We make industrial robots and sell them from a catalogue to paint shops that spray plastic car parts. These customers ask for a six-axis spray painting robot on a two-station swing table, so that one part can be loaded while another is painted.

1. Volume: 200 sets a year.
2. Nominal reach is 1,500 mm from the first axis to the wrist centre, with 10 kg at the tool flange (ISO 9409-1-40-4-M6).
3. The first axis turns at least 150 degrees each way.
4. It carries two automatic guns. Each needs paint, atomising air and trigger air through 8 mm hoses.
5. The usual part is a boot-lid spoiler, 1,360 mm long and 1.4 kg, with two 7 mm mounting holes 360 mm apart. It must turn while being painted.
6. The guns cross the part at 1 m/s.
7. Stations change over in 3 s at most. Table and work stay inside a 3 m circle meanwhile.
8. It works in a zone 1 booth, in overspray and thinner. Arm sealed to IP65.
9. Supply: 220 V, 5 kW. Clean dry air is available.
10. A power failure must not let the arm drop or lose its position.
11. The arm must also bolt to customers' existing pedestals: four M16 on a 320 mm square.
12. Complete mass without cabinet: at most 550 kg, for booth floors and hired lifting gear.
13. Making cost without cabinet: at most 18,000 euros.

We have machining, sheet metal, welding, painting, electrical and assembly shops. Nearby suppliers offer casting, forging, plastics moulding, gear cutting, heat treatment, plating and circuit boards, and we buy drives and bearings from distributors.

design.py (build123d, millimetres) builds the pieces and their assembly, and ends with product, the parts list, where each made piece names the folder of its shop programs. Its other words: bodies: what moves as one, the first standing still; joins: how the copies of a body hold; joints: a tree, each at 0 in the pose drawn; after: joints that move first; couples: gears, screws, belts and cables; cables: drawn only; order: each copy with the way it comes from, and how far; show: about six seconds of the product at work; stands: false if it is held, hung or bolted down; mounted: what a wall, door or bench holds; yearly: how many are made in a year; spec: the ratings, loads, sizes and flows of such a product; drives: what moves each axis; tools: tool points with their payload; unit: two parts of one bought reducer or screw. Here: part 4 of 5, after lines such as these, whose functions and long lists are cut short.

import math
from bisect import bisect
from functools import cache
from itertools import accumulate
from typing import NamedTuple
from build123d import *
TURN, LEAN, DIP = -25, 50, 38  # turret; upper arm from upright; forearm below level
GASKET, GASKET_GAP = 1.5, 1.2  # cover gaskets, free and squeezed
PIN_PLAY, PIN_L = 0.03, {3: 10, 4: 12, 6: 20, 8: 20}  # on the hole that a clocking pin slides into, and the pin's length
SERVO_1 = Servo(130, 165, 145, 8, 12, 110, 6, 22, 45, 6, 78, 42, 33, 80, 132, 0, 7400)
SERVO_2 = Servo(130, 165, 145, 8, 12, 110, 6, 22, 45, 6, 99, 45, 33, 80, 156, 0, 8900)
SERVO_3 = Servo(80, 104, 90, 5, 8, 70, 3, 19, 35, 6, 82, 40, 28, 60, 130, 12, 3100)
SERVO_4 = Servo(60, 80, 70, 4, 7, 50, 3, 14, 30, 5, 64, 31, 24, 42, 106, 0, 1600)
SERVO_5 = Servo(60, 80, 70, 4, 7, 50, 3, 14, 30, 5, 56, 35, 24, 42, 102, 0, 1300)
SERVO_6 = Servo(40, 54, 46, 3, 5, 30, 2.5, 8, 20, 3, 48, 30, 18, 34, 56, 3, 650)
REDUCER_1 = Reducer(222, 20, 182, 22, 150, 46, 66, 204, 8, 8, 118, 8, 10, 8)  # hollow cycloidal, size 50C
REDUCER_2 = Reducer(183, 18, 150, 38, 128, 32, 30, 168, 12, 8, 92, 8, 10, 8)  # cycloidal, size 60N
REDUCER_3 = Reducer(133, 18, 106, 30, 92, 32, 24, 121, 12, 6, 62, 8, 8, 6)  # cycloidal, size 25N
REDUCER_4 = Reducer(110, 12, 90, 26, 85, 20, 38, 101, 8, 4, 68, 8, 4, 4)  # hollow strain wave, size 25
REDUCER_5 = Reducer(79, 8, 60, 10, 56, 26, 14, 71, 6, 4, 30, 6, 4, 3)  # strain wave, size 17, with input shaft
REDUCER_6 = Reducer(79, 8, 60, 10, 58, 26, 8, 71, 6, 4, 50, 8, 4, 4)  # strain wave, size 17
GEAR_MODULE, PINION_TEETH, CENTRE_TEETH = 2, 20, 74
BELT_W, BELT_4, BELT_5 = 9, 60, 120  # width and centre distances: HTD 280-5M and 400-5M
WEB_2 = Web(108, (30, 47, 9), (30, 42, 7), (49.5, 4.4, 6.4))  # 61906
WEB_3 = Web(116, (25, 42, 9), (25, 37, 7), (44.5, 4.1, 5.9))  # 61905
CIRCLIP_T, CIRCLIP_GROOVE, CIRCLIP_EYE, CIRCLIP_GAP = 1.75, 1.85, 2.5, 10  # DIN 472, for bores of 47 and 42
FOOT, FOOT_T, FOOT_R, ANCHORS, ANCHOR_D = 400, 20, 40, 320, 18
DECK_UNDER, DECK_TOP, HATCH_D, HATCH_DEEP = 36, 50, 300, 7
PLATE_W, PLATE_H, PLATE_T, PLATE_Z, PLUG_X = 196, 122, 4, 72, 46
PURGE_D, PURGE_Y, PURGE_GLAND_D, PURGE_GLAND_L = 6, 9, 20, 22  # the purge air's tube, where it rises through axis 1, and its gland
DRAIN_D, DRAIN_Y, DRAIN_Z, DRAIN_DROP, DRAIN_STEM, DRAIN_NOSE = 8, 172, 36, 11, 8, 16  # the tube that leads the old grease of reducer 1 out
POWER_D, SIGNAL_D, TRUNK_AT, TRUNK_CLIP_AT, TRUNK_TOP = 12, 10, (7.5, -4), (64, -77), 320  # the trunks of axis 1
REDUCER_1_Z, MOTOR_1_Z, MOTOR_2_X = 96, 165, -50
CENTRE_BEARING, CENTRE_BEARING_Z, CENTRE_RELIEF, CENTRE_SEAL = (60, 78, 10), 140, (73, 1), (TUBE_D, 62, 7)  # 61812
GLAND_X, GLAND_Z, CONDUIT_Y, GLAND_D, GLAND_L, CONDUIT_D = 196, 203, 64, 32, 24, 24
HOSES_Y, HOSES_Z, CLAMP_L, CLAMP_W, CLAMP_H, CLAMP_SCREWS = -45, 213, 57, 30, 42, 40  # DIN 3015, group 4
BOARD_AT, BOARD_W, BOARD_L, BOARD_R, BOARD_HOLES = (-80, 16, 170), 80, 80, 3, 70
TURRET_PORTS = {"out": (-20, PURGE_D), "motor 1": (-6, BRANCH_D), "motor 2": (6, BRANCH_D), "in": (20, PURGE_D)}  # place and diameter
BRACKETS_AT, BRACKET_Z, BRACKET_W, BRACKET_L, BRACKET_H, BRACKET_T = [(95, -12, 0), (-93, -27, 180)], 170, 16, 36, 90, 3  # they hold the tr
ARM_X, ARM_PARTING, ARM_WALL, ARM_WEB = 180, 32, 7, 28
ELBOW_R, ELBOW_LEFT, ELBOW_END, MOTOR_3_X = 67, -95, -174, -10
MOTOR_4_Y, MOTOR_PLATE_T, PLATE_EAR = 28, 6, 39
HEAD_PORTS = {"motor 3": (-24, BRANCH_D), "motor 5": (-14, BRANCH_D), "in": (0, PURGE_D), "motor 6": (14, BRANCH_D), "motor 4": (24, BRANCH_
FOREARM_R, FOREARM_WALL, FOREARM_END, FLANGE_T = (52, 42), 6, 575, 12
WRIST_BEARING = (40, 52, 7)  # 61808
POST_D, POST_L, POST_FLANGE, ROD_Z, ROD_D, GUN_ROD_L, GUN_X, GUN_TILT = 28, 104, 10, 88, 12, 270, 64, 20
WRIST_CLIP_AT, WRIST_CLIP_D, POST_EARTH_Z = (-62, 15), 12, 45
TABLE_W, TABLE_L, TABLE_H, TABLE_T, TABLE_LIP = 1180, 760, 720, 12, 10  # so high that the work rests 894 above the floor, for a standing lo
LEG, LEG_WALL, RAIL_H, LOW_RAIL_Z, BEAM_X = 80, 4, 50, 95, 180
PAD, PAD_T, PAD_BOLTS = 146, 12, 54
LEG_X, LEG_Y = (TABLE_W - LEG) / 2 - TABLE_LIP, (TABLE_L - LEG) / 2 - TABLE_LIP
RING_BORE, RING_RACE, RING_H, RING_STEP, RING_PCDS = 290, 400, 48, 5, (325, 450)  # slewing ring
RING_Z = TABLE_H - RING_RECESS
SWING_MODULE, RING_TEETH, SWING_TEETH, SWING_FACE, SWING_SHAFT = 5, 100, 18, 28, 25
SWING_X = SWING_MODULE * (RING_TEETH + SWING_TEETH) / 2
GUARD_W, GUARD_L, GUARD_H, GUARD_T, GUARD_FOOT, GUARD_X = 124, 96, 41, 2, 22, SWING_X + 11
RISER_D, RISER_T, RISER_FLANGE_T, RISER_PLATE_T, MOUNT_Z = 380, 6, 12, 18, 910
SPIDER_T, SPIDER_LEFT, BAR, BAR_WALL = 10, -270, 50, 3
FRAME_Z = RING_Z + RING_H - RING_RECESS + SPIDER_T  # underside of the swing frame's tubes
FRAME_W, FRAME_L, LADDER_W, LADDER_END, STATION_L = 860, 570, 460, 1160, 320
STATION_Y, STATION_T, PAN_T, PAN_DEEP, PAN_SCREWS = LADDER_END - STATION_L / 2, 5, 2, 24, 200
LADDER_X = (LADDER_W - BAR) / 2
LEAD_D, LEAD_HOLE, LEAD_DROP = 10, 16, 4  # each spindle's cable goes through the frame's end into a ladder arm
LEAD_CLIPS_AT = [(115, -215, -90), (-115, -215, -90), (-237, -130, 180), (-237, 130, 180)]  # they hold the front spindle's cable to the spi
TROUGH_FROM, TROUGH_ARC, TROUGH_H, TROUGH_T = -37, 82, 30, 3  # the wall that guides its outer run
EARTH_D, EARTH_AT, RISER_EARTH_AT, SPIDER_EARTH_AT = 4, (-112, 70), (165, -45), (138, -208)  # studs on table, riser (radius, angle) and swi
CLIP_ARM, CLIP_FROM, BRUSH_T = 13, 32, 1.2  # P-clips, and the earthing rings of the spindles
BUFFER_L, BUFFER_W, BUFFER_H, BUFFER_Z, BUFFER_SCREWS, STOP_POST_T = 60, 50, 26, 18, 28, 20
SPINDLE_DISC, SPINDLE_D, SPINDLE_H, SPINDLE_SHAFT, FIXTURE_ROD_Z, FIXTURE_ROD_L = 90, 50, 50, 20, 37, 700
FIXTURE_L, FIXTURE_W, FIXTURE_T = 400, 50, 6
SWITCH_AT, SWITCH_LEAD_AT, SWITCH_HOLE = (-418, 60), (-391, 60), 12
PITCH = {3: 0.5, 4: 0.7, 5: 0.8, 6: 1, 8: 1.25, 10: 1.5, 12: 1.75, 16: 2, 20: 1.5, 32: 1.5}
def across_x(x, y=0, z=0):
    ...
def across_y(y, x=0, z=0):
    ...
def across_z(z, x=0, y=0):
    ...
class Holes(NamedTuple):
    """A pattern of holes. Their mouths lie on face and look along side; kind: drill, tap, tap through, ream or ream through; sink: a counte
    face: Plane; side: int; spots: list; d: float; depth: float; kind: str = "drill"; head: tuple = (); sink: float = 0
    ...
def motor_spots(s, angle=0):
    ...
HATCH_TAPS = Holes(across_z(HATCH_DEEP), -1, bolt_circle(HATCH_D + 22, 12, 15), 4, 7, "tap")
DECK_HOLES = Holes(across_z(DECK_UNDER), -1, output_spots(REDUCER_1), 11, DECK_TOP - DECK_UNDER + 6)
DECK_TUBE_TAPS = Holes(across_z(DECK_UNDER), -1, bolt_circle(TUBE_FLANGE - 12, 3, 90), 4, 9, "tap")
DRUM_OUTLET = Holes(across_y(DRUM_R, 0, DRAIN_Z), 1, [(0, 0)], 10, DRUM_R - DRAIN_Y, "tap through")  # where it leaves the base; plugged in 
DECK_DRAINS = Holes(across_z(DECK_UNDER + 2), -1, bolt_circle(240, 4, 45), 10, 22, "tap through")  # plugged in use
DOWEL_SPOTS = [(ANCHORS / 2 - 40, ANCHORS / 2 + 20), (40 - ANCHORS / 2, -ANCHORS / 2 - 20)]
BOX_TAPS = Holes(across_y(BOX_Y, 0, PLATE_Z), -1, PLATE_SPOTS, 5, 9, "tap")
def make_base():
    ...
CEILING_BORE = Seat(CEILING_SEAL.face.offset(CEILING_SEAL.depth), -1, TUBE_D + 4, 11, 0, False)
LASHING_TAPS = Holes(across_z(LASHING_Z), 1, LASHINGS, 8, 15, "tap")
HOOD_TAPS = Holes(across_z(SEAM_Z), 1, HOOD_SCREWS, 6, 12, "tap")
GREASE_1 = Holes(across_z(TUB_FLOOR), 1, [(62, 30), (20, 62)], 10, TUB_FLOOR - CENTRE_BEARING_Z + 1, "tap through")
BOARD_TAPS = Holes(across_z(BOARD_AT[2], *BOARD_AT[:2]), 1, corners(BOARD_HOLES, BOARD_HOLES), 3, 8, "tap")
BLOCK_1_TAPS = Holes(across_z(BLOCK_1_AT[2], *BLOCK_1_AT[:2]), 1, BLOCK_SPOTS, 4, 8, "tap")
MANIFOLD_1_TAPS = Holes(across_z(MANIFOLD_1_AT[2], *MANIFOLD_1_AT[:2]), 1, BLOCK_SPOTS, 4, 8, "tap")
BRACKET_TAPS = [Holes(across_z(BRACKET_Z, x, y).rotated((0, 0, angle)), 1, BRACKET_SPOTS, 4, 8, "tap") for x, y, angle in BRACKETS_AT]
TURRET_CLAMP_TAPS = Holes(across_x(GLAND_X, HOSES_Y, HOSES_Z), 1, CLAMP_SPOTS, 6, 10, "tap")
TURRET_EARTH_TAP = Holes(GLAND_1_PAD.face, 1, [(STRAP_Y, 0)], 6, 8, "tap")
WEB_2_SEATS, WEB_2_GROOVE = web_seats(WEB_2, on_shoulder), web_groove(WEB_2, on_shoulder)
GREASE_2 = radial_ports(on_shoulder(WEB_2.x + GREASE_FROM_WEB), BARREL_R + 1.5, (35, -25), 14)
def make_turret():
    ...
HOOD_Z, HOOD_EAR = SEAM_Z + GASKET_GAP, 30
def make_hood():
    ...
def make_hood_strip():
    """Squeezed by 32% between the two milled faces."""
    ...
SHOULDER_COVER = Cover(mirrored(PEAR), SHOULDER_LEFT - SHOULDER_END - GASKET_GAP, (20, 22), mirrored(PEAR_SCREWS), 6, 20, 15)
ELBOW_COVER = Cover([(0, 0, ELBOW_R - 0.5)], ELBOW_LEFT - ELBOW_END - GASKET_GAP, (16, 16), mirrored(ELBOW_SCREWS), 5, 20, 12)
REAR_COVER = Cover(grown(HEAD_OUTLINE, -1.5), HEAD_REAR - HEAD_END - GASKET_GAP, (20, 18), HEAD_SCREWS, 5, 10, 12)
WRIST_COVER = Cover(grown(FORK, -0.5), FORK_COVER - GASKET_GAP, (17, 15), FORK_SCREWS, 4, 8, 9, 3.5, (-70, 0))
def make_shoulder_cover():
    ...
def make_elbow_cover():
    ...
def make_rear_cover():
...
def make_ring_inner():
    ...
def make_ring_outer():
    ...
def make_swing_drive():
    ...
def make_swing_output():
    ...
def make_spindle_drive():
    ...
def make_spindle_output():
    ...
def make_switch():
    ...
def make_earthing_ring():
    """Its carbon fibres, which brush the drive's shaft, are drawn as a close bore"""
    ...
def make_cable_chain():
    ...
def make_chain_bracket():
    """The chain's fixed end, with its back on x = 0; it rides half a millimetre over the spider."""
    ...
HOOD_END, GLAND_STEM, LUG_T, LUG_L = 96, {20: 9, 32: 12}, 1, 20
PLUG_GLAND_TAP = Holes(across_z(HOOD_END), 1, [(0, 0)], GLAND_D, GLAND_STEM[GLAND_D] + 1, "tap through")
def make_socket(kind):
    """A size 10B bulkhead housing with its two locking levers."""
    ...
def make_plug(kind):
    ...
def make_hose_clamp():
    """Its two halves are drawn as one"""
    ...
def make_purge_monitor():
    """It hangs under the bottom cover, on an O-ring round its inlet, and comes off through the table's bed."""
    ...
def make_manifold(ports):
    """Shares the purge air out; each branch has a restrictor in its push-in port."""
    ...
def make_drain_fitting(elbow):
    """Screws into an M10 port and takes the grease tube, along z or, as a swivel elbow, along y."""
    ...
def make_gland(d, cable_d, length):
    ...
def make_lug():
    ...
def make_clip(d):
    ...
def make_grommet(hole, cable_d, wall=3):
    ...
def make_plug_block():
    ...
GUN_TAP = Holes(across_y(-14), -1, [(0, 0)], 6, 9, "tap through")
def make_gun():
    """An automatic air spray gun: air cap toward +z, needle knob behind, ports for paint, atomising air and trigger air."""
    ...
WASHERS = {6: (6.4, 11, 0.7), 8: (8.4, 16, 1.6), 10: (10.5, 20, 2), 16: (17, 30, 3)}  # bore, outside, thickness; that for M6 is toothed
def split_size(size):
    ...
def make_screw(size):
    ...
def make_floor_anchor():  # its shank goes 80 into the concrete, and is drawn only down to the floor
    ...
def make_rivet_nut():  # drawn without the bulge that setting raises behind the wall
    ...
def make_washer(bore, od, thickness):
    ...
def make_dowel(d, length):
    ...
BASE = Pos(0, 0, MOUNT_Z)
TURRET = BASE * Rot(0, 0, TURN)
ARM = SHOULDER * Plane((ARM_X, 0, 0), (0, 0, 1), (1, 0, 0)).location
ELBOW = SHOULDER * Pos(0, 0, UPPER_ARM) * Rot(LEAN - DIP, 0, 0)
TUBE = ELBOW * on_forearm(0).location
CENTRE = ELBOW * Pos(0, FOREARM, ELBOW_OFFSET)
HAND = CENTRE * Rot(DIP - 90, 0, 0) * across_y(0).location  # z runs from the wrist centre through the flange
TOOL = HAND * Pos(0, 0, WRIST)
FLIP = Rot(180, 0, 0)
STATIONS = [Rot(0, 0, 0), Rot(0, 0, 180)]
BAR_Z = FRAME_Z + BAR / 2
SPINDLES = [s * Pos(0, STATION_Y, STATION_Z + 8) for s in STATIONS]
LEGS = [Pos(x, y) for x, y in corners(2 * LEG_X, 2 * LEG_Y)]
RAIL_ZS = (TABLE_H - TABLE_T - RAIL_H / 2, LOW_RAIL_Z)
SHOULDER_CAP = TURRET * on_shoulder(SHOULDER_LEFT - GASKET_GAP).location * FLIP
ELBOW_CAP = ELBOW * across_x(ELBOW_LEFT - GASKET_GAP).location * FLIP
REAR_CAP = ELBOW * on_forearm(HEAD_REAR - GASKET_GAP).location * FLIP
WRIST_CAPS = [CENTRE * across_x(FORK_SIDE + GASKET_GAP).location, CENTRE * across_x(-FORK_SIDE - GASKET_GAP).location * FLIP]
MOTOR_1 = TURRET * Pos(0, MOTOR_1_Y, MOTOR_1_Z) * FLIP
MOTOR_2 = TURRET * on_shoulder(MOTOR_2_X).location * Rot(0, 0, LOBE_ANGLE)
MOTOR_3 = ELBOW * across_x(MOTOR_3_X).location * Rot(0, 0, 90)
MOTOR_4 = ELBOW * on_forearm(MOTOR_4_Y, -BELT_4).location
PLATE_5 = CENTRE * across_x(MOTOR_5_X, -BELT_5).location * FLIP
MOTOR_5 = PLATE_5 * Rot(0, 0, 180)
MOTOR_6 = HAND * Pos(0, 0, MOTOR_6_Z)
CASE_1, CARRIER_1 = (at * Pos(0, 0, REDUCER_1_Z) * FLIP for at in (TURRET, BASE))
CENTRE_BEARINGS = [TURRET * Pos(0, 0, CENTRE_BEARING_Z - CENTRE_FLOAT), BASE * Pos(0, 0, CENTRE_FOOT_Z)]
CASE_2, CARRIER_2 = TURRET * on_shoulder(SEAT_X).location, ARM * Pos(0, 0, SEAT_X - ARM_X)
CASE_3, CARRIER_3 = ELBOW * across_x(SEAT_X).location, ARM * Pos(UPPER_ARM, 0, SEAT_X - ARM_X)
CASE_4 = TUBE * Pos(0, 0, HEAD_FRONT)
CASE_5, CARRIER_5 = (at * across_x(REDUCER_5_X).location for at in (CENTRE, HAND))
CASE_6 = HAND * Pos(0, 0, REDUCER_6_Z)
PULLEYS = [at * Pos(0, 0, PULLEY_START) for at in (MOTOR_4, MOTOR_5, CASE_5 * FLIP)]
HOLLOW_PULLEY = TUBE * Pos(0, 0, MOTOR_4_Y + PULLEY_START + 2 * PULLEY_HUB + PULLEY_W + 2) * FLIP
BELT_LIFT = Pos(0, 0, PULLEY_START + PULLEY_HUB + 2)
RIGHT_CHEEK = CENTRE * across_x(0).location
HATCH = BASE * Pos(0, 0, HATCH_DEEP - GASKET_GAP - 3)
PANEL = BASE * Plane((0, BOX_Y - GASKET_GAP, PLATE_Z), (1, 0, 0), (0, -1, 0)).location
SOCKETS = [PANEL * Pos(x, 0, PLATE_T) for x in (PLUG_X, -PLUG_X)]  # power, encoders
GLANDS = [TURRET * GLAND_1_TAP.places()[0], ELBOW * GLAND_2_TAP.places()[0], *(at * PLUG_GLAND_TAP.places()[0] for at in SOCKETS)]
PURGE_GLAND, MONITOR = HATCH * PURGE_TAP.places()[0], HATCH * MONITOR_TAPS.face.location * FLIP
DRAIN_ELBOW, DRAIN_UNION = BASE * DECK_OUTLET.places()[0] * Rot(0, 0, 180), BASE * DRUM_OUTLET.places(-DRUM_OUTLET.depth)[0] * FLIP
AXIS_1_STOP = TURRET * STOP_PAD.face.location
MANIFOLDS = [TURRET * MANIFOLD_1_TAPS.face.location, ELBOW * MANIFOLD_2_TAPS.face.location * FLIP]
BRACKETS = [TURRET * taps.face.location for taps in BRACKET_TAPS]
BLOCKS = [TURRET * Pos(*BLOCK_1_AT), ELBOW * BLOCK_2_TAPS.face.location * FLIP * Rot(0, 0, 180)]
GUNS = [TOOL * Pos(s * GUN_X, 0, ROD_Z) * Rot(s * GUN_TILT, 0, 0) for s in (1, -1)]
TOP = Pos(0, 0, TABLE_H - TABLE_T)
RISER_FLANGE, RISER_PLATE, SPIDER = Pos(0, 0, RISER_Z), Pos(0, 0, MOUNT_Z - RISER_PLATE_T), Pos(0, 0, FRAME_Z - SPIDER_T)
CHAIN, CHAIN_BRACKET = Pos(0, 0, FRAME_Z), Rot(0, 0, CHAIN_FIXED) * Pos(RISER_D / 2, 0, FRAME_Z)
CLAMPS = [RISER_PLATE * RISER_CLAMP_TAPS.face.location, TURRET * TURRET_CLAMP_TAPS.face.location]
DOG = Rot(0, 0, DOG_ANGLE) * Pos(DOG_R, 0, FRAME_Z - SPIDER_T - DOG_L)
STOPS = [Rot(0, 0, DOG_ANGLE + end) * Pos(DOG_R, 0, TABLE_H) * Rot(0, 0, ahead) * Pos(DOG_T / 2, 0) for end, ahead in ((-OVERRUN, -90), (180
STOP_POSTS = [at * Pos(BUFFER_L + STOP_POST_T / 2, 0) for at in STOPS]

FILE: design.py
# Each earth stud: its body, and its place, with the lug's tail along y
EARTHS = {"earth": ("stand", TOP * EARTH_TAP.places()[0]), "riser bond": ("stand", RISER_FLANGE * RISER_EARTH_TAP.places()[0] * Rot(0, 0, RISER_EARTH_AT[1])),
          "frame bond": ("swing frame", SPIDER * SPIDER_EARTH_TAP.places()[0] * Rot(0, 0, -90)), "turret bond": ("turret", TURRET * TURRET_EARTH_TAP.places()[0]),
          "arm bond": ("upper arm", ARM * ARM_EARTH_TAP.places()[0]), "gun bond": ("flange", TOOL * POST_EARTH_TAP.places()[0] * Rot(0, 0, 180))}
# Each P-clip: the cable's diameter, its body, and its place
CLIPS = {"earth clip": (EARTH_D, "stand", TOP * CLIP_TAP.places()[0]),
         **{f"lead clip {k}": (LEAD_D, "swing frame", Pos(x, y, FRAME_Z) * Rot(0, 0, angle)) for k, (x, y, angle) in enumerate(LEAD_CLIPS_AT, 1)},
         **{f"{name} clip 1": (d, "stand", HATCH * at * Rot(0, 0, angle)) for name, d, at, angle in zip(("power", "signal"), (POWER_D, SIGNAL_D), HATCH_CLIP_TAPS.places(), (-45, -135))},
         **{f"{name} clip 2": (d, "turret", at * BRACKET_CLIP_TAP.places()[0] * Rot(0, 0, angle)) for name, d, at, angle in zip(("power", "signal"), (POWER_D, SIGNAL_D), BRACKETS, (0, 180))},
         "wrist clip": (WRIST_CLIP_D, "forearm", CENTRE * FORK_CLIP_TAP.places()[0] * Rot(0, 0, 90))}
# Each clocking pin: its diameter, its body, the piece that it is pressed into, and where it comes out of that
PINS = [*((r.pin, body, into, at * pin_place(r)) for r, body, into, at in (
            (REDUCER_1, "stand", "Reducer 1 carrier-1", CARRIER_1), (REDUCER_2, "upper arm", "Reducer 2 carrier-1", CARRIER_2),
            (REDUCER_3, "upper arm", "Reducer 3 carrier-1", CARRIER_3), (REDUCER_4, "forearm", "Forearm hub-1", CASE_4),
            (REDUCER_5, "wrist", "Wrist body-1", CARRIER_5), (REDUCER_6, "flange", "Tool flange-1", CASE_6))),
        (FLANGE_PIN, "forearm", "Forearm hub-1", TUBE * HUB_PINS[1].places()[0]), (FLANGE_PIN, "forearm", "Wrist fork-1", CENTRE * FORK_PIN.places()[0])]
WEB_2_AT, WEB_3_AT = ([at * seat.face.offset(-seat.depth).location for seat in (*seats[:2], groove)]  # bearing, seal, circlip
                      for at, seats, groove in ((TURRET, WEB_2_SEATS, WEB_2_GROOVE), (ELBOW, WEB_3_SEATS, WEB_3_GROOVE)))
LADDER_ARMS = [s * Pos(0, FRAME_L / 2, BAR_Z) * Rot(0, a, 0) * Pos(LADDER_X, 0) for s in STATIONS for a in (0, 180)]
RUNG_Y = LADDER_END - STATION_L + BAR / 2
FRAME_ENDS = [s * Pos(0, (FRAME_L - BAR) / 2, BAR_Z) for s in STATIONS]
LEAD_BUSHES = [at * END_INLET.places(-BAR)[0] for at in FRAME_ENDS]
LEAD_GROMMETS = [at * LADDER_OUTLET.places(-BAR_WALL)[0] for at in LADDER_ARMS[1::2]]
SWING_DRIVE = TOP * Pos(SWING_X, 0)
SWING_OUTPUT = SWING_DRIVE * Rot(0, 0, 180 / SWING_TEETH)
SPINDLE_DRIVES = [s * Pos(0, STATION_Y, FRAME_Z + BAR) for s in STATIONS]
PANS = [s * Pos(0, STATION_Y, FRAME_Z - PAN_DEEP) for s in STATIONS]
SQUEEZED = Pos(0, 0, -(GASKET + GASKET_GAP) / 2)


def ring_seat(s):
    return Pos(0, 0, -0.3 * face_ring(s)[1])


def on(frame, holes, lift=0):
    return [frame * at for at in holes.places(lift)]


def motor_screws(frame, s):
    return on(frame, Holes(across_z(-s.flange), -1, motor_spots(s), 0, 0))


def cover_screws(frame, cover):
    return on(frame, Holes(across_z(cover.ear), 1, cover.spots, 0, 0))


def from_below(frame, holes, thickness, lift):
    """Screws that enter a plate's holes from its underside."""
    return on(frame, holes._replace(face=holes.face.offset(-thickness), side=-1), lift)


# Every set of screws: its size, the body that carries it, and where each head bears. Those at the reducers are of class 12.9, with a zinc flake coat,
# and take about two to three diameters of thread in the castings; the washers on the upper arm are hardened (300 HV).
# All but the earth studs go in with thread locker, which also seals the holes that are tapped through.
FASTENINGS = {
    "swing drive": ("ISO4762 M8x20", "stand", from_below(TOP, SWING_DRIVE_TAPS, TABLE_T, 12)),
    "guard": ("ISO7380 M5x8", "stand", on(TOP, GUARD_TAPS, GUARD_T)),
    **{name: ("ISO4762 M6x8", body, [at * Pos(0, 0, LUG_T + WASHERS[6][2])]) for name, (body, at) in EARTHS.items()},
    **{name: ("ISO4762 M4x8", body, [at * Pos(0, 0, 1)]) for name, (d, body, at) in CLIPS.items()},
    **{f"swing stop {k}": ("ISO4762 M6x30", "stand", on(post, STOP_POST_HOLES)) for k, post in enumerate(STOP_POSTS, 1)},
    "chain end": ("ISO4762 M4x10", "swing frame", on(SPIDER, SPIDER_CHAIN_TAPS, 3)),
    "chain bracket": ("ISO4762 M4x8", "stand", on(Pos(0, 0, DRUM_FOOT), DRUM_TAPS, 3)),
    "riser clamp": ("ISO4762 M6x40", "stand", on(RISER_PLATE, RISER_CLAMP_TAPS, CLAMP_H - 10)),
    "turret clamp": ("ISO4762 M6x40", "turret", on(TURRET, TURRET_CLAMP_TAPS, CLAMP_H - 10)),
    "switch": ("ISO4762 M4x12", "stand", on(TOP, SWITCH_TAPS, 4)),
    "swing pinion": ("ISO7380 M8x16", "swing pinion", on(SWING_OUTPUT, SWING_END_TAP, RETAINER_T + 1)),
    "spider": ("ISO10642 M10x25", "swing frame", on(SPIDER, SPIDER_HOLES)),
    "riser": ("ISO4762 M10x65", "stand", on(TOP, RING_TAPS, RING_H - RING_STEP + RISER_FLANGE_T)),
    "spindle drives": ("ISO4762 M6x16", "swing frame", [at for d in SPINDLE_DRIVES for at in on(d, SPINDLE_DRIVE_TAPS, STATION_T + BRUSH_T)]),
    "pans right": ("ISO7380 M5x12", "swing frame", on(PANS[0], PAN_HOLES[0]) + on(PANS[1], PAN_HOLES[1])),
    "pans left": ("ISO7380 M5x12", "swing frame", on(PANS[0], PAN_HOLES[1]) + on(PANS[1], PAN_HOLES[0])),
    **{f"spindle {k}": ("ISO4026 M6x12", f"spindle {k}", on(at, SPINDLE_SET_TAP, -3)) for k, at in enumerate(SPINDLES, 1)},
    **{f"fixture rod {k}": ("ISO4026 M6x6", f"spindle {k}", on(at, SPINDLE_ROD_TAP, -1)) for k, at in enumerate(SPINDLES, 1)},
    **{f"fixture bar {k}": ("ISO4762 M6x16", f"spindle {k}", on(at, SPINDLE_TAPS, FIXTURE_T)) for k, at in enumerate(SPINDLES, 1)},
    "anchors": ("ISO4762 M16x40", "stand", on(RISER_PLATE, RISER_TAPS, FOOT_T + 1)),
    "carrier 1": ("ISO4762 M10x30", "stand", on(BASE, DECK_HOLES)),
    "deck plugs": ("ISO4026 M10x10", "stand", on(BASE, DECK_DRAINS, -5)),
    "grease outlet": ("ISO4026 M10x10", "stand", on(BASE, DRUM_OUTLET, -1.5)),
    "cable tube": ("ISO4762 M4x10", "stand", on(BASE, DECK_TUBE_TAPS, 4)),
    "monitor": ("ISO4762 M4x8", "stand", on(HATCH, MONITOR_TAPS, 3)),
    "bottom cover": ("ISO7380 M4x10", "stand", on(BASE, HATCH_TAPS, GASKET_GAP + 3)),
    "connector plate": ("ISO7380 M5x12", "stand", on(BASE, BOX_TAPS, GASKET_GAP + PLATE_T)),
    "sockets": ("ISO4762 M4x8", "stand", on(PANEL, PLUG_TAPS, 4)),
    "lashings": ("ISO7380 M8x12", "turret", on(TURRET, LASHING_TAPS)),
    "case 1": ("ISO4762 M8x35", "turret", on(CASE_1, case_holes(REDUCER_1))),
    "motor 1": ("ISO4762 M8x25", "turret", motor_screws(MOTOR_1, SERVO_1)),
    "pinion": ("ISO4026 M5x6", "rotor 1", on(MOTOR_1, PINION_TAP)),
    "grease 1": ("ISO4026 M10x10", "turret", on(TURRET, GREASE_1)),
    "board": ("ISO4762 M3x8", "turret", on(TURRET, BOARD_TAPS, BOARD_T)),
    "block 1": ("ISO4762 M4x10", "turret", on(TURRET, BLOCK_1_TAPS, 4)),
    "manifold 1": ("ISO4762 M4x10", "turret", on(TURRET, MANIFOLD_1_TAPS, 4)),
    "brackets": ("ISO4762 M4x10", "turret", [at for taps in BRACKET_TAPS for at in on(TURRET, taps, BRACKET_T)]),
    "hood": ("ISO4762 M6x40", "turret", on(TURRET, HOOD_TAPS, GASKET_GAP + HOOD_EAR)),
    "case 2": ("ISO4762 M8x35", "turret", on(CASE_2, case_holes(REDUCER_2))),
    "motor 2": ("ISO4762 M8x25", "turret", motor_screws(MOTOR_2, SERVO_2)),
    "input 2": ("ISO4026 M6x8", "rotor 2", on(MOTOR_2, input_tap(SERVO_2), -1)),
    **{f"grease 2{k}": ("ISO4026 M10x10", "turret", on(TURRET, port, -1.5)) for k, port in zip("ab", GREASE_2)},
    "shoulder cover": ("ISO4762 M6x30", "turret", cover_screws(SHOULDER_CAP, SHOULDER_COVER)),
    "carrier 2": ("ISO4762 M10x30", "upper arm", on(CARRIER_2, output_taps(REDUCER_2), ARM_WEB - ARM_PILOT_Z + WASHERS[10][2])),
    "carrier 3": ("ISO4762 M8x30", "upper arm", on(CARRIER_3, output_taps(REDUCER_3), ARM_WEB - ARM_PILOT_Z + WASHERS[8][2])),
    "hub plugs": ("ISO4026 M10x10", "upper arm", on(ARM, ARM_DRAINS)),
    "case 3": ("ISO4762 M6x35", "elbow", on(CASE_3, case_holes(REDUCER_3))),
    "motor 3": ("ISO4762 M5x20", "elbow", motor_screws(MOTOR_3, SERVO_3)),
    "input 3": ("ISO4026 M6x6", "rotor 3", on(MOTOR_3, input_tap(SERVO_3), -2)),
    **{f"grease 3{k}": ("ISO4026 M10x10", "elbow", on(ELBOW, port, -1.5)) for k, port in zip("ab", GREASE_3)},
    "elbow cover": ("ISO4762 M5x30", "elbow", cover_screws(ELBOW_CAP, ELBOW_COVER)),
    "case 4": ("ISO4762 M4x25", "elbow", on(CASE_4, case_holes(REDUCER_4))),
    "motor 4": ("ISO4762 M4x12", "elbow", motor_screws(MOTOR_4, SERVO_4)),
    "plate 4": ("ISO4762 M5x16", "elbow", on(ELBOW, PLATE_4_TAPS, MOTOR_PLATE_T)),
    "block 2": ("ISO4762 M4x10", "elbow", on(ELBOW, BLOCK_2_TAPS, 4)),
    "manifold 2": ("ISO4762 M4x10", "elbow", on(ELBOW, MANIFOLD_2_TAPS, 4)),
    "rear cover": ("ISO4762 M5x20", "elbow", cover_screws(REAR_CAP, REAR_COVER)),
    **{f"pulley {k}": ("ISO4026 M4x8", body, on(at, PULLEY_TAP)) for k, body, at in zip((1, 2, 3), ("rotor 4", "rotor 5", "input 5"), PULLEYS)},
    "hollow pulley": ("ISO4026 M4x6", "input 4", on(HOLLOW_PULLEY, HOLLOW_PULLEY_TAP)),
    "hub": ("ISO4762 M4x25", "forearm", on(TUBE, HUB_HOLES)),
    "forearm root": ("ISO4762 M5x20", "forearm", on(TUBE, HUB_TAPS, FLANGE_T)),
    "forearm collar": ("ISO4762 M5x20", "forearm", on(CENTRE, FORK_BACK_TAPS, FLANGE_T)),
    "case 5": ("ISO4762 M4x20", "forearm", on(CENTRE, CHEEK_TAPS[-1], REDUCER_5.flange)),
    "trunnion": ("ISO4762 M4x16", "forearm", on(RIGHT_CHEEK, TRUNNION_HOLES)),
    "motor 5": ("ISO4762 M4x12", "forearm", motor_screws(MOTOR_5, SERVO_5)),
    "plate 5": ("ISO4762 M5x16", "forearm", on(CENTRE, PLATE_5_TAPS, MOTOR_PLATE_T)),
    **{f"wrist cover {k}": ("ISO4762 M4x16", "forearm", cover_screws(at, WRIST_COVER)) for k, at in enumerate(WRIST_CAPS, 1)},
    "carrier 5": ("ISO4762 M4x12", "wrist", on(HAND, BODY_HOLES, -4)),
    "motor 6": ("ISO4762 M3x12", "wrist", motor_screws(MOTOR_6, SERVO_6)),
    "input 6": ("ISO4762 M3x8", "rotor 6", on(MOTOR_6, SHAFT_6_TAP, 3)),
    "case 6": ("ISO4762 M4x40", "wrist", on(HAND, CAP_HOLES)),
    "tool flange": ("ISO4762 M4x12", "flange", on(HAND, TOOL_HOLES, -4.5)),
    "gun post": ("ISO4762 M6x16", "flange", on(HAND, TOOL_TAPS, POST_FLANGE)),
    "gun rod": ("ISO4026 M6x10", "flange", on(TOOL, POST_TAP)),
    **{f"gun {k}": ("ISO4026 M6x8", "flange", on(at, GUN_TAP)) for k, at in enumerate(GUNS, 1)},
}


def screws(size):
    """Every screw of one size, in its place."""
    return [at * make_screw(size) for s, body, places in FASTENINGS.values() if s == size for at in places]


def washers(*names):
    """A washer under each head of these sets."""
    sets = [(WASHERS[split_size(FASTENINGS[n][0])[1]], FASTENINGS[n][2]) for n in names]
    return [at * Pos(0, 0, -size[2]) * make_washer(*size) for size, places in sets for at in places]


def clips(size):
    return [at * make_clip(d) for d, body, at in CLIPS.values() if d == size]


def pins(size):
    return [at * Pos(0, 0, -PIN_L[d] / 2) * make_dowel(d, PIN_L[d]) for d, body, into, at in PINS if d == size]


def screw_name(size):
    norm, thread = size.split()
    return {"ISO4762": "Cap screw", "ISO7380": "Button screw", "ISO10642": "Countersunk screw", "ISO4026": "Set screw"}[norm] + " " + thread

def screw_copies(name):
    size, _, places = FASTENINGS[name]
    earlier = list(FASTENINGS.values())[:list(FASTENINGS).index(name)]
    first = 1 + sum(len(p) for s, _, p in earlier if s == size)
    return [f"{screw_name(size)}-{first + k}" for k in range(len(places))]


if __name__ == "__main__":
    assembly = Compound(children=[
        TOP * make_table_top(),  # Table top-1
        TOP * make_ring_bed(),  # Ring bed-1
        *[at * make_foot_pad() for at in LEGS],  # Foot pad
        *[at * Pos(0, 0, PAD_T) * make_leg() for at in LEGS],  # Leg
        *[Pos(0, y, z) * make_long_rail() for z in RAIL_ZS for y in (-LEG_Y, LEG_Y)],  # Long rail
        *[Pos(x, 0, z) * Rot(0, 0, 90) * make_short_rail() for z in RAIL_ZS for x in (-LEG_X, LEG_X)],  # Short rail
        *[Pos(x, 0, RAIL_ZS[0]) * Rot(0, 0, 90) * make_short_rail() for x in (-BEAM_X, BEAM_X)],  # Short rail
        Pos(GUARD_X, 0, TABLE_H + GUARD_H) * Rot(0, 0, 90) * FLIP * make_gear_guard(),  # Gear guard-1
        *[at * Pos(x, y) * make_floor_anchor() for at in LEGS for x, y in PAD_SPOTS[1::2]],  # Floor anchor
        *[at * make_lug() for body, at in EARTHS.values()],  # Earth lug
        *washers(*EARTHS),  # Toothed washer
        *clips(EARTH_D),  # Cable clip
        *clips(LEAD_D),  # Lead clip
        *clips(POWER_D),  # Trunk clip
        *[TOP * s * Pos(*SWITCH_LEAD_AT) * make_grommet(SWITCH_HOLE, 4, TABLE_T) for s in STATIONS],  # Switch grommet
        *[s * Pos(*SWITCH_AT, TABLE_H) * make_switch() for s in STATIONS],  # Proximity switch
        Pos(0, 0, RING_Z) * make_ring_inner(),  # Slewing ring inner-1
        Pos(0, 0, RING_Z) * make_ring_outer(),  # Slewing ring outer-1
        SWING_DRIVE * make_swing_drive(),  # Swing drive-1
        SWING_OUTPUT * make_swing_output(),  # Swing drive shaft-1
        SWING_OUTPUT * Pos(0, 0, TABLE_T + 2) * make_swing_pinion(),  # Swing pinion-1
        SWING_OUTPUT * Pos(0, 0, TABLE_T + 2 + SWING_FACE) * make_retaining_washer(),  # Retaining washer-1
        RISER_FLANGE * make_riser_flange(),  # Riser flange-1
        Pos(0, 0, DRUM_FOOT) * make_riser_drum(),  # Riser drum-1
        CHAIN_BRACKET * make_chain_bracket(),  # Chain bracket-1
        CHAIN * make_cable_chain(),  # Cable chain-1
        CHAIN * Rot(0, 0, TROUGH_FROM - 90) * make_chain_guide(),  # Chain guide-1
        *[at * make_hose_clamp() for at in CLAMPS],  # Hose clamp
        RISER_PLATE * make_riser_plate(),  # Riser plate-1
        *[Pos(x, y, MOUNT_Z - 16) * make_dowel(12, 30) for x, y in DOWEL_SPOTS],  # Dowel 12x30
        *washers("anchors"),  # Washer M16
        SPIDER * make_spider(),  # Spider-1
        DOG * make_stop_dog(),  # Stop dog-1
        *[at * make_stop_post() for at in STOP_POSTS],  # Stop post
        *[at * Pos(0, 0, BUFFER_Z) * make_swing_buffer() for at in STOPS],  # Swing buffer
        *[s * Rot(0, 0, 90) * Pos(0, (FRAME_W - BAR) / 2, BAR_Z) * make_frame_side() for s in STATIONS],  # Frame side
        *[at * make_frame_end() for at in FRAME_ENDS],  # Frame end
        *[at * make_ladder_arm() for at in LADDER_ARMS],  # Ladder arm
        *[at * make_rivet_nut() for arm in LADDER_ARMS for at in on(arm, NUT_HOLES)],  # Rivet nut
        *[s * Pos(0, LADDER_END - BAR / 2, BAR_Z) * make_station_end() for s in STATIONS],  # Station end
        *[s * Pos(0, RUNG_Y, BAR_Z) * make_rung() for s in STATIONS],  # Rung
        *[at * make_grommet(LEAD_HOLE, LEAD_D, BAR) for at in LEAD_BUSHES],  # Lead bush
        *[at * make_grommet(LEAD_HOLE, LEAD_D) for at in LEAD_GROMMETS],  # Lead grommet
        Pos(*SWITCH_AT, FRAME_Z - FLAG_T) * make_flag(),  # Flag-1
        *[at * make_station_plate() for at in SPINDLE_DRIVES],  # Station plate
        *[at * make_station_pan() for at in PANS],  # Station pan
        *[at * make_spindle_drive() for at in SPINDLE_DRIVES],  # Spindle drive
        *[at * make_spindle_output() for at in SPINDLE_DRIVES],  # Spindle drive shaft
        *[at * Pos(0, 0, STATION_T) * make_earthing_ring() for at in SPINDLE_DRIVES],  # Earthing ring
        *[at * make_spindle() for at in SPINDLES],  # Spindle
        *[at * across_y(0, 0, FIXTURE_ROD_Z).location * make_fixture_rod() for at in SPINDLES],  # Fixture rod
        *[at * Pos(0, 0, SPINDLE_H) * make_fixture_bar() for at in SPINDLES],  # Fixture bar
        *[at * Pos(x, y, SPINDLE_H) * make_dowel(6, 16) for at in SPINDLES for x, y in FIXTURE_PINS.spots],  # Dowel 6x16
        *[at * Pos(0, 0, SPINDLE_H + FIXTURE_T) * make_workpiece() for at in SPINDLES],  # Workpiece
        BASE * make_base(),  # Base-1
        BASE * Pos(0, 0, HATCH_DEEP) * SQUEEZED * make_bottom_gasket(),  # Bottom gasket-1
        HATCH * make_bottom_cover(),  # Bottom cover-1
        PURGE_GLAND * make_gland(PURGE_GLAND_D, PURGE_D, PURGE_GLAND_L),  # Cable gland-1
        MONITOR * make_purge_monitor(),  # Purge monitor-1
        BASE * make_cable_tube(),  # Cable tube-1
        DRAIN_ELBOW * make_drain_fitting(True),  # Grease elbow-1
        DRAIN_UNION * make_drain_fitting(False),  # Grease union-1
        PANEL * SQUEEZED * make_connector_gasket(),  # Connector gasket-1
        PANEL * make_connector_plate(),  # Connector plate-1
        SOCKETS[0] * make_socket("power"),  # Socket-1
        SOCKETS[0] * make_plug("power"),  # Plug-1
        SOCKETS[1] * make_socket("signal"),  # Signal socket-1
        SOCKETS[1] * make_plug("signal"),  # Signal plug-1
        TURRET * make_turret(),  # Turret-1
        TURRET * Pos(0, 0, HOOD_Z) * SQUEEZED * make_hood_gasket(),  # Hood gasket-1
        TURRET * make_hood_strip(),  # Hood strip-1
        TURRET * make_hood(),  # Hood-1
        SHOULDER_CAP * SQUEEZED * make_shoulder_gasket(),  # Shoulder gasket-1
        SHOULDER_CAP * make_shoulder_cover(),  # Shoulder cover-1
        AXIS_1_STOP * make_stop_pin(),  # Stop pin-1
        AXIS_1_STOP * make_stop_bush(),  # Stop buffer-1
        MANIFOLDS[0] * make_manifold(TURRET_PORTS),  # Turret manifold-1
        MANIFOLDS[1] * make_manifold(HEAD_PORTS),  # Head manifold-1
        *[at * make_trunk_bracket() for at in BRACKETS],  # Trunk bracket
        TURRET * Pos(*BOARD_AT) * make_encoder_board(),  # Encoder board-1
        *[at * make_plug_block() for at in BLOCKS],  # Plug block
        *[at * make_gland(GLAND_D, CONDUIT_D, GLAND_L) for at in GLANDS],  # Conduit fitting
        CASE_1 * make_cycloid_case(REDUCER_1),  # Reducer 1 case-1
        CARRIER_1 * make_cycloid_carrier(REDUCER_1),  # Reducer 1 carrier-1
        TURRET * Rot(0, 0, 180 / CENTRE_TEETH - 90) * make_centre_gear(),  # Reducer 1 centre gear-1
        *[at * make_bearing_ring(CENTRE_BEARING, True) for at in CENTRE_BEARINGS],  # Centre bearing inner
        *[at * make_bearing_ring(CENTRE_BEARING, False) for at in CENTRE_BEARINGS],  # Centre bearing outer
        TURRET * CEILING_BORE.face.location * FLIP * make_oil_seal(*CENTRE_SEAL),  # Oil seal 1-1
        MOTOR_1 * make_pinion(),  # Pinion-1
        CASE_2 * make_cycloid_case(REDUCER_2),  # Reducer 2 case-1
        CARRIER_2 * make_cycloid_carrier(REDUCER_2),  # Reducer 2 carrier-1
        MOTOR_2 * make_input_gear(SERVO_2, REDUCER_2, WEB_2, MOTOR_2_X),  # Reducer 2 input gear-1
        WEB_2_AT[0] * make_bearing_ring(WEB_2.bearing, True),  # Input bearing 2 inner-1
        WEB_2_AT[0] * make_bearing_ring(WEB_2.bearing, False),  # Input bearing 2 outer-1
        WEB_2_AT[1] * make_oil_seal(*WEB_2.seal),  # Oil seal 2-1
        WEB_2_AT[2] * make_circlip(WEB_2),  # Circlip 2-1
        ARM * make_upper_arm(),  # Upper arm-1
        *washers("carrier 2"),  # Washer M10
        *washers("carrier 3"),  # Washer M8
        CASE_3 * make_cycloid_case(REDUCER_3),  # Reducer 3 case-1
        CARRIER_3 * make_cycloid_carrier(REDUCER_3),  # Reducer 3 carrier-1
        MOTOR_3 * make_input_gear(SERVO_3, REDUCER_3, WEB_3, MOTOR_3_X),  # Reducer 3 input gear-1
        WEB_3_AT[0] * make_bearing_ring(WEB_3.bearing, True),  # Input bearing 3 inner-1
        WEB_3_AT[0] * make_bearing_ring(WEB_3.bearing, False),  # Input bearing 3 outer-1
        WEB_3_AT[1] * make_oil_seal(*WEB_3.seal),  # Oil seal 3-1
        WEB_3_AT[2] * make_circlip(WEB_3),  # Circlip 3-1
        CASE_1 * Pos(0, 0, -9.7) * make_o_ring(*pilot_ring(REDUCER_1)),  # Reducer 1 O-ring-1
        CASE_2 * Pos(0, 0, -9.7) * make_o_ring(*pilot_ring(REDUCER_2)),  # Reducer 2 O-ring-1
        CASE_3 * Pos(0, 0, -9.7) * make_o_ring(*pilot_ring(REDUCER_3)),  # Reducer 3 O-ring-1
        *[at * ring_seat(SERVO_1) * make_o_ring(*face_ring(SERVO_1)) for at in (MOTOR_1, MOTOR_2)],  # Main motor O-ring
        MOTOR_3 * ring_seat(SERVO_3) * make_o_ring(*face_ring(SERVO_3)),  # Motor 3 O-ring-1
        ELBOW * make_elbow_housing(),  # Elbow housing-1
        ELBOW_CAP * SQUEEZED * make_elbow_gasket(),  # Elbow gasket-1
        ELBOW_CAP * make_elbow_cover(),  # Elbow cover-1
        REAR_CAP * SQUEEZED * make_rear_gasket(),  # Rear gasket-1
        REAR_CAP * make_rear_cover(),  # Rear cover-1
        MOTOR_4 * make_motor_plate_4(),  # Motor plate 4-1
        PLATE_5 * make_motor_plate_5(),  # Motor plate 5-1
        *[at * make_pulley(SERVO_4.shaft, True) for at in PULLEYS[:2]],  # Pulley
        PULLEYS[2] * make_pulley(REDUCER_5.bore, False),  # Plain pulley-1
        HOLLOW_PULLEY * make_pulley(REDUCER_4.bore, False),  # Hollow pulley-1
        MOTOR_4 * BELT_LIFT * make_belt(BELT_4),  # Belt 4-1
        PLATE_5 * BELT_LIFT * make_belt(BELT_5),  # Belt 5-1
        TUBE * make_forearm_hub(),  # Forearm hub-1
        TUBE * make_cable_guide(),  # Cable guide-1
        TUBE * make_forearm_tube(),  # Forearm tube-1
        CENTRE * make_wrist_fork(),  # Wrist fork-1
        *[at * SQUEEZED * make_wrist_gasket() for at in WRIST_CAPS],  # Wrist gasket
        *[at * make_wrist_cover() for at in WRIST_CAPS],  # Wrist cover
        RIGHT_CHEEK * make_trunnion(),  # Trunnion-1
        RIGHT_CHEEK * Pos(0, 0, JOURNAL_END) * make_bearing_ring(WRIST_BEARING, True),  # Wrist bearing inner-1
        RIGHT_CHEEK * Pos(0, 0, JOURNAL_END) * make_bearing_ring(WRIST_BEARING, False),  # Wrist bearing outer-1
        HAND * make_wrist_body(),  # Wrist body-1
        HAND * make_motor_adaptor(),  # Motor adaptor-1
        HAND * make_nose_cap(),  # Nose cap-1
        HAND * make_tool_flange(),  # Tool flange-1
        TOOL * Pos(*TOOL_DOWEL.spots[0], -6) * make_dowel(6, 12),  # Dowel 6x12-1
        TOOL * make_gun_post(),  # Gun post-1
        TOOL * across_x(0, 0, ROD_Z).location * make_gun_rod(),  # Gun rod-1
        *[at * make_gun() for at in GUNS],  # Spray gun
        CASE_4 * make_wave_case(REDUCER_4),  # Reducer 4 case-1
        CASE_4 * make_flexspline(REDUCER_4),  # Reducer 4 flexspline-1
        CASE_4 * make_wave_generator(REDUCER_4),  # Reducer 4 wave generator-1
        CASE_5 * make_wave_case(REDUCER_5),  # Reducer 5 case-1
        CARRIER_5 * make_flexspline(REDUCER_5),  # Reducer 5 flexspline-1
        CASE_5 * make_wave_generator(REDUCER_5),  # Reducer 5 wave generator-1
        CASE_6 * make_wave_case(REDUCER_6),  # Reducer 6 case-1
        CASE_6 * make_flexspline(REDUCER_6),  # Reducer 6 flexspline-1
        CASE_6 * make_wave_generator(REDUCER_6),  # Reducer 6 wave generator-1
        MOTOR_1 * make_stator(SERVO_1),  # Motor 1 stator-1
        MOTOR_1 * make_rotor(SERVO_1),  # Motor 1 rotor-1
        MOTOR_1 * make_brake(SERVO_1),  # Motor 1 brake-1
        MOTOR_1 * make_encoder(SERVO_1),  # Motor 1 encoder-1
        MOTOR_2 * make_stator(SERVO_2),  # Motor 2 stator-1
        MOTOR_2 * make_rotor(SERVO_2),  # Motor 2 rotor-1
        MOTOR_2 * make_brake(SERVO_2),  # Motor 2 brake-1
        MOTOR_2 * make_encoder(SERVO_2),  # Motor 2 encoder-1
        MOTOR_3 * make_stator(SERVO_3),  # Motor 3 stator-1
        MOTOR_3 * make_rotor(SERVO_3),  # Motor 3 rotor-1
        MOTOR_3 * make_brake(SERVO_3),  # Motor 3 brake-1
        MOTOR_3 * make_encoder(SERVO_3),  # Motor 3 encoder-1
        MOTOR_4 * make_stator(SERVO_4),  # Motor 4 stator-1
        MOTOR_4 * make_rotor(SERVO_4),  # Motor 4 rotor-1
        MOTOR_4 * make_brake(SERVO_4),  # Motor 4 brake-1
        MOTOR_4 * make_encoder(SERVO_4),  # Motor 4 encoder-1
        MOTOR_5 * make_stator(SERVO_5),  # Wrist motor stator-1
        MOTOR_5 * make_rotor(SERVO_5),  # Wrist motor rotor-1
        MOTOR_5 * make_brake(SERVO_5),  # Wrist motor brake-1
        MOTOR_5 * make_encoder(SERVO_5),  # Wrist motor encoder-1
        MOTOR_6 * make_stator(SERVO_6),  # Motor 6 stator-1
        MOTOR_6 * make_rotor(SERVO_6),  # Motor 6 rotor-1
        MOTOR_6 * make_brake(SERVO_6),  # Motor 6 brake-1
        MOTOR_6 * make_encoder(SERVO_6),  # Motor 6 encoder-1
        *pins(3),  # Dowel 3x10
        *pins(4),  # Dowel 4x12
        *pins(6),  # Dowel 6x20
        *pins(8),  # Dowel 8x20
        *screws("ISO4026 M4x6"),  # Set screw M4x6
        *screws("ISO4026 M4x8"),  # Set screw M4x8
        *screws("ISO4026 M5x6"),  # Set screw M5x6
        *screws("ISO4026 M6x6"),  # Set screw M6x6
        *screws("ISO4026 M6x8"),  # Set screw M6x8
        *screws("ISO4026 M6x10"),  # Set screw M6x10
        *screws("ISO4026 M6x12"),  # Set screw M6x12
        *screws("ISO4026 M10x10"),  # Set screw M10x10
        *screws("ISO4762 M3x8"),  # Cap screw M3x8
        *screws("ISO4762 M3x12"),  # Cap screw M3x12
        *screws("ISO4762 M4x8"),  # Cap screw M4x8
        *screws("ISO4762 M4x10"),  # Cap screw M4x10
        *screws("ISO4762 M4x12"),  # Cap screw M4x12
        *screws("ISO4762 M4x16"),  # Cap screw M4x16
        *screws("ISO4762 M4x20"),  # Cap screw M4x20
        *screws("ISO4762 M4x25"),  # Cap screw M4x25
        *screws("ISO4762 M4x40"),  # Cap screw M4x40
        *screws("ISO4762 M5x16"),  # Cap screw M5x16
        *screws("ISO4762 M5x20"),  # Cap screw M5x20
        *screws("ISO4762 M5x30"),  # Cap screw M5x30
        *screws("ISO4762 M6x8"),  # Cap screw M6x8
        *screws("ISO4762 M6x16"),  # Cap screw M6x16
        *screws("ISO4762 M6x30"),  # Cap screw M6x30
        *screws("ISO4762 M6x35"),  # Cap screw M6x35
        *screws("ISO4762 M6x40"),  # Cap screw M6x40
        *screws("ISO4762 M8x20"),  # Cap screw M8x20
        *screws("ISO4762 M8x25"),  # Cap screw M8x25
        *screws("ISO4762 M8x30"),  # Cap screw M8x30
        *screws("ISO4762 M8x35"),  # Cap screw M8x35
        *screws("ISO4762 M10x30"),  # Cap screw M10x30
        *screws("ISO4762 M10x65"),  # Cap screw M10x65
        *screws("ISO4762 M16x40"),  # Cap screw M16x40
        *screws("ISO7380 M4x10"),  # Button screw M4x10
        *screws("ISO7380 M5x8"),  # Button screw M5x8
        *screws("ISO7380 M5x12"),  # Button screw M5x12
        *screws("ISO7380 M8x12"),  # Button screw M8x12
        *screws("ISO7380 M8x16"),  # Button screw M8x16
        *screws("ISO10642 M10x25"),  # Countersunk screw M10x25
    ])


# ================================================================== the product
ORANGE, SLATE = "#f8481c paint", "#364250 paint"


def made(material, finish, *names):
    return {n: {"folder": n.lower().replace(" ", "_"), "material": material, "finish": finish} for n in names}


def bought(what, material, finish, grams, *tapped):
    return {"bought": what, "material": material, "finish": finish, "grams": round(grams, 1), **({"threads": [t for h in tapped for t in h.threads()]} if tapped else {})}


def stud(what, material, finish, grams, d, length):
    return {**bought(what, material, finish, grams), "threads": [{"male": True, "d": d, "pitch": PITCH[d], "from": [0, 0, 0], "to": [0, 0, -length]}]}


def servo(name, what, s):
    what = f"AC servo motor {what}, with 24 V brake, 17-bit multi-turn encoder and thermal protector"
    shares = {"stator": (0.55, "black paint"), "rotor": (0.22, "steel"), "brake": (0.18, "dark grey paint"), "encoder": (0.05, "black plastic")}
    return {f"{name} {part}": bought(what, "steel", finish, s.grams * share, *[SHAFT_6_TAP] * (s is SERVO_6 and part == "rotor")) for part, (share, finish) in shares.items()}


def reducer(k, what, r, parts, finish, grams, *input_taps):
    return {f"Reducer {k} case": bought(what, "steel", finish, grams[0]), f"Reducer {k} {parts[0]}": bought(what, "steel", "steel", grams[1], output_taps(r)),
            f"Reducer {k} {parts[1]}": bought(what, "steel", "blackened steel", grams[2], *input_taps)}


def o_ring(size):
    return {"bought": "ORING %gx%g" % size, "material": "rubber NBR"}


def copies(name, *numbers):
    return [f"{name}-{k}" for k in numbers or (1,)]


def one(*names):
    return [f"{n}-1" for n in names]


def motor(k, *parts):
    name = "Wrist motor" if k == 5 else f"Motor {k}"
    return [f"{name} {part}-1" for part in parts or ("stator", "rotor", "brake", "encoder")]


def numbered(names):
    """The copy that each of these pieces is, in their order."""
    return [f"{name}-{names[:k].count(name)}" for k, name in enumerate(names, 1)]


def point(frame, *p):
    return [round(v, 3) for v in (frame * Pos(*p)).position]


def way(frame, *d):
    return [round(v, 6) for v in ((frame * Pos(*d)).position - frame.position).normalized()]


def hinge(name, on_body, moves, frame, ends=None, axis=(0, 0, 1)):
    return {"name": name, "type": "hinge", "on": on_body, "moves": moves, "at": point(frame, 0, 0, 0), "axis": way(frame, *axis), **({"range": ends} if ends else {})}


def put(names, frame=Pos(), d=(0, 0, 1), travel=150):
    return {"put": [names] if isinstance(names, str) else names, "from": way(frame, *d), "travel": travel}


def fasten(*names):
    return [put(screw_copies(n), FASTENINGS[n][2][0], travel=split_size(FASTENINGS[n][0])[2] + 4) for n in names]


def slip_in(names, places, centre, lift):
    """Each comes in from the side, over its hole, and then goes down it."""
    steps = []
    for name, at in zip(names, places):
        up, out = Vector(way(at, 0, 0, 1)), at.position - centre.position
        steps.append({"put": [name], "path": [list(up * lift), list((out - up * out.dot(up)).normalized() * 200)]})
    return steps


def fasten_aside(name, centre):
    size, _, places = FASTENINGS[name]
    return slip_in(screw_copies(name), places, centre, split_size(size)[2] + 2)


def group(name, first, *steps):
    return {"group": name, "steps": [{"put": [first] if isinstance(first, str) else first}, *(s for step in steps for s in (step if isinstance(step, list) else [step]))]}


DOWN, RIGHT, LEFT, AHEAD, BEHIND = (0, 0, -1), (1, 0, 0), (-1, 0, 0), (0, 1, 0), (0, -1, 0)
FIXED = ("stator", "brake", "encoder")
CYCLOID, WAVE = ("carrier", "input gear"), ("flexspline", "wave generator")
BEND = 90 - DIP
FLOOR_ANCHORS = copies("Floor anchor", *range(1, 9))
CLIP_NAMES = {EARTH_D: "Cable clip", LEAD_D: "Lead clip", POWER_D: "Trunk clip"}
CLIP_COPIES = dict(zip(CLIPS, numbered([CLIP_NAMES[d] for d, *_ in CLIPS.values()])))
PIN_COPIES = numbered([f"Dowel {d}x{PIN_L[d]}" for d, *_ in PINS])
SWING_MOTOR = "flameproof servo gear motor (Ex db IIB T4) 220 V 750 W, planetary 40:1, with brake, absolute multi-turn encoder and thermal protector"
SPINDLE_MOTOR = "flameproof right-angle servo gear motor (Ex db IIB T4) 220 V 200 W, 50:1, with brake, absolute multi-turn encoder and thermal protector"
POWER_PLUG = "heavy-duty modular connector size 10B, 400 V, 6 x 40 A, 8 x 16 A and 8 x 10 A, pins on the robot's side, coded, with break-first pilot contacts and an air way"
SIGNAL_PLUG = "heavy-duty connector size 10B, 42 poles, 10 A, sockets on the robot's side, coded, with break-first pilot contacts and an air way"

# The foundry brings the four links of A356 to T6 (yield 200 MPa) before they are machined.
PIECES = {
    **made("cast iron", ORANGE, "Base"), **made("ductile iron", ORANGE, "Turret"),
    **made("aluminium A356", ORANGE, "Hood", "Shoulder cover", "Upper arm", "Elbow housing", "Elbow cover", "Rear cover", "Forearm tube", "Wrist fork", "Wrist cover"),
    **made("aluminium 6061-T6", ORANGE, "Forearm hub", "Wrist body", "Motor adaptor", "Nose cap"),

    **made("aluminium 6061-T6", "aluminium", "Cable tube", "Trunnion", "Gun post"),
    **made("acetal (POM)", "white plastic", "Cable guide"), **made("steel C45", "blackened steel", "Tool flange", "Spindle"),
    **made("case-hardening steel 16MnCr5", "steel", "Pinion", "Swing pinion"), **made("alloy steel 42CrMo4", "chrome", "Gun rod", "Fixture rod"),
    **made("mild steel S235", ORANGE, "Connector plate"),
    **made("mild steel S235", "zinc steel", "Bottom cover", "Motor plate 4", "Motor plate 5", "Retaining washer", "Fixture bar", "Trunk bracket"),
    **made("rubber FKM", "black rubber", "Hood gasket", "Shoulder gasket", "Elbow gasket", "Rear gasket", "Wrist gasket", "Connector gasket", "Bottom gasket"),
    **made("FR4", "green plastic", "Encoder board"),
    **made("mild steel S235", SLATE, "Table top", "Foot pad", "Leg", "Long rail", "Short rail", "Gear guard", "Riser flange", "Riser drum", "Riser plate", "Spider",
           "Frame side", "Frame end", "Ladder arm", "Station end", "Rung", "Flag", "Station plate", "Station pan", "Chain guide", "Stop post", "Stop dog", "Ring bed"),
    **made("mild steel S235", "blackened steel", "Stop pin"),
    **servo("Motor 1", "130 frame, 220 V, 1.5 kW, 7.16 N m, shaft seal", SERVO_1), **servo("Motor 2", "130 frame, 220 V, 2 kW, 9.55 N m", SERVO_2),
    **servo("Motor 3", "80 frame, 220 V, 750 W, 2.39 N m", SERVO_3), **servo("Motor 4", "60 frame, 220 V, 400 W, 1.27 N m", SERVO_4),
    **servo("Wrist motor", "60 frame, 220 V, 200 W, 0.64 N m", SERVO_5), **servo("Motor 6", "40 frame, 220 V, 100 W, 0.32 N m, shaft seal", SERVO_6),
    **reducer(1, "hollow cycloidal reducer, size 50C, 32.54:1, 490 N m", REDUCER_1, ("carrier", "centre gear"), "steel", (6200, 7000, 2300)),
    **reducer(2, "cycloidal reducer, size 60N, 121:1, 600 N m", REDUCER_2, CYCLOID, ORANGE, (3300, 5600, 950), input_tap(SERVO_2)),
    **reducer(3, "cycloidal reducer, size 25N, 108:1, 245 N m", REDUCER_3, CYCLOID, ORANGE, (1400, 2400, 520), input_tap(SERVO_3)),
    **reducer(4, "hollow strain wave reducer with crossed roller bearing, size 25, 80:1, 63 N m", REDUCER_4, WAVE, "steel", (1100, 600, 400)),
    **reducer(5, "strain wave reducer with input shaft and crossed roller bearing, size 17, 80:1, 22 N m", REDUCER_5, WAVE, "steel", (380, 260, 140)),
    **reducer(6, "motor-mount strain wave reducer, open at the back, with crossed roller bearing, size 17, 50:1, 16 N m", REDUCER_6, WAVE, ORANGE, (340, 250, 90)),
    **{f"Reducer {k} O-ring": o_ring(pilot_ring(r)) for k, r in enumerate((REDUCER_1, REDUCER_2, REDUCER_3), 1)},
    "Main motor O-ring": o_ring(face_ring(SERVO_1)), "Motor 3 O-ring": o_ring(face_ring(SERVO_3)),
    **{f"Oil seal {k}": bought("radial shaft seal %gx%gx%g FKM" % size, "rubber FKM", "brown rubber", size[1] / 4) for k, size in enumerate((CENTRE_SEAL, WEB_2.seal, WEB_3.seal), 1)},
    **{f"Input bearing {k} {ring}": bought(f"ball bearing {size}", "steel", "steel", grams) for k, size, grams in ((2, 61906, 24), (3, 61905, 21)) for ring in ("inner", "outer")},
    **{f"Circlip {k}": {**bought(f"circlip DIN 472 {w.bearing[1]} x {CIRCLIP_T}", "spring steel", "blackened steel", grams), "flexible": True}
       for k, w, grams in ((2, WEB_2, 6.5), (3, WEB_3, 5.4))},
    **{f"Centre bearing {ring}": bought("ball bearing 61812", "steel", "steel", 52) for ring in ("inner", "outer")},
    **{f"Wrist bearing {ring}": bought("ball bearing 61808-2RS", "steel", "steel", 17) for ring in ("inner", "outer")},
    "Pulley": bought("timing pulley HTD 5M, 32 teeth, two flanges, bore 14 with keyway", "aluminium", "aluminium", 70, PULLEY_TAP),
    "Plain pulley": bought("timing pulley HTD 5M, 32 teeth, no flanges, bore 14 with keyway", "aluminium", "aluminium", 68, PULLEY_TAP),
    "Hollow pulley": bought("timing pulley HTD 5M, 32 teeth, no flanges, bore 38", "aluminium", "aluminium", 43, HOLLOW_PULLEY_TAP),
    "Belt 4": bought("timing belt HTD 280-5M-9", "rubber CR", "black rubber", 10), "Belt 5": bought("timing belt HTD 400-5M-9", "rubber CR", "black rubber", 14),
    "Stop buffer": bought("polyurethane bush 25 x 50 x 70, 90 Shore A", "TPU", "black plastic", 125),
    "Swing buffer": bought("polyurethane block buffer 50 x 26 x 50, 90 Shore A, on a steel back with two M6", "TPU", "black plastic", 170, BUFFER_TAPS),
    "Turret manifold": bought("push-in air manifold, 6 mm in and out, two 4 mm branches with 0.8 mm restrictors", "aluminium", "aluminium", 35),
    "Head manifold": bought("push-in air manifold, 6 mm in, four 4 mm branches with 0.8 mm restrictors", "aluminium", "aluminium", 35),
    **{f"Grease {kind}": stud(f"push-in {what} M10 for an 8 mm grease tube", "brass", "nickel", grams, 10, DRAIN_STEM)
       for kind, what, grams in (("elbow", "swivel elbow", 22), ("union", "straight union", 14))},
    "Conduit fitting": stud("conduit fitting M32 x 1.5 for 24 mm conduit", "PA6", "black plastic", 30, GLAND_D, GLAND_STEM[GLAND_D]),
    "Hood strip": bought("FKM sponge strip 6 x 5, bonded with solvent-proof adhesive", "foam", "black rubber", 6),
    "Cable gland": stud("cable gland M20 x 1.5 for 6 to 12 mm, FKM seal", "PA6", "black plastic", 12, PURGE_GLAND_D, GLAND_STEM[PURGE_GLAND_D]),
    "Purge monitor": bought("purge outlet valve with spark arrestor, flow switch and differential pressure switch, Ex ia", "aluminium", "aluminium", 220),
    "Hose clamp": bought("pipe clamp DIN 3015 group 4, for 25 mm", "PP", "black plastic", 45),
    "Cable chain": bought("antistatic rotary cable chain, 17 x 25 inside, 620 long, bend radius R50 and reverse bend radius 180, with end bracket and tie comb",
                          "PA6-GF30", "black plastic", 245),
    "Chain bracket": bought("end bracket with tie comb, for a cable chain 17 x 25", "PA6-GF30", "black plastic", 14),
    "Earthing ring": bought("shaft earthing ring with carbon fibre brush, 28 mm shaft", "stainless steel", "steel", 50),
    "Rivet nut": bought("blind rivet nut M5, thin head", "steel", "zinc steel", 1.8, RIVET_NUT_TAP),
    "Switch grommet": bought("cable bush for a 12 mm hole", "rubber FKM", "black rubber", 2),
    **{name: bought(f"P-clip for a {d} mm cable", "PA6", "black plastic", d / 10) for d, name in CLIP_NAMES.items()},
    "Lead bush": bought("cable bush for 16 mm holes through a 50 mm tube", "rubber FKM", "black rubber", 10),
    "Lead grommet": bought("cable grommet for a 16 mm hole", "rubber FKM", "black rubber", 1.5),
    "Toothed washer": bought("toothed lock washer DIN 6797 A6.4", "spring steel", "zinc steel", 0.3),
    "Earth lug": bought("ring terminal M6 for a 6 mm2 earth wire", "copper", "tin", 2),
    "Plug block": bought("keyed plug block, 630 V 41 A", "PA6", "green plastic", 70),
    "Socket": bought(POWER_PLUG, "aluminium", "#9aa0a4 paint", 200), "Plug": bought(POWER_PLUG, "aluminium", "#9aa0a4 paint", 230, PLUG_GLAND_TAP),
    "Signal socket": bought(SIGNAL_PLUG, "aluminium", "#9aa0a4 paint", 200), "Signal plug": bought(SIGNAL_PLUG, "aluminium", "#9aa0a4 paint", 230, PLUG_GLAND_TAP),
    "Spray gun": bought("automatic air spray gun, 1.0 mm nozzle", "aluminium", "black paint", 460, GUN_TAP),
    "Slewing ring inner": bought("four-point ball slewing ring, 400 race, module 5, 100 teeth", "steel", "blackened steel", 18000),
    "Slewing ring outer": bought("four-point ball slewing ring, 400 race, module 5, 100 teeth", "steel", "blackened steel", 21000, RING_OUTER_TAPS),
    "Swing drive": bought(SWING_MOTOR, "steel", "black paint", 8000), "Swing drive shaft": bought(SWING_MOTOR, "steel", "steel", 600, SWING_END_TAP),
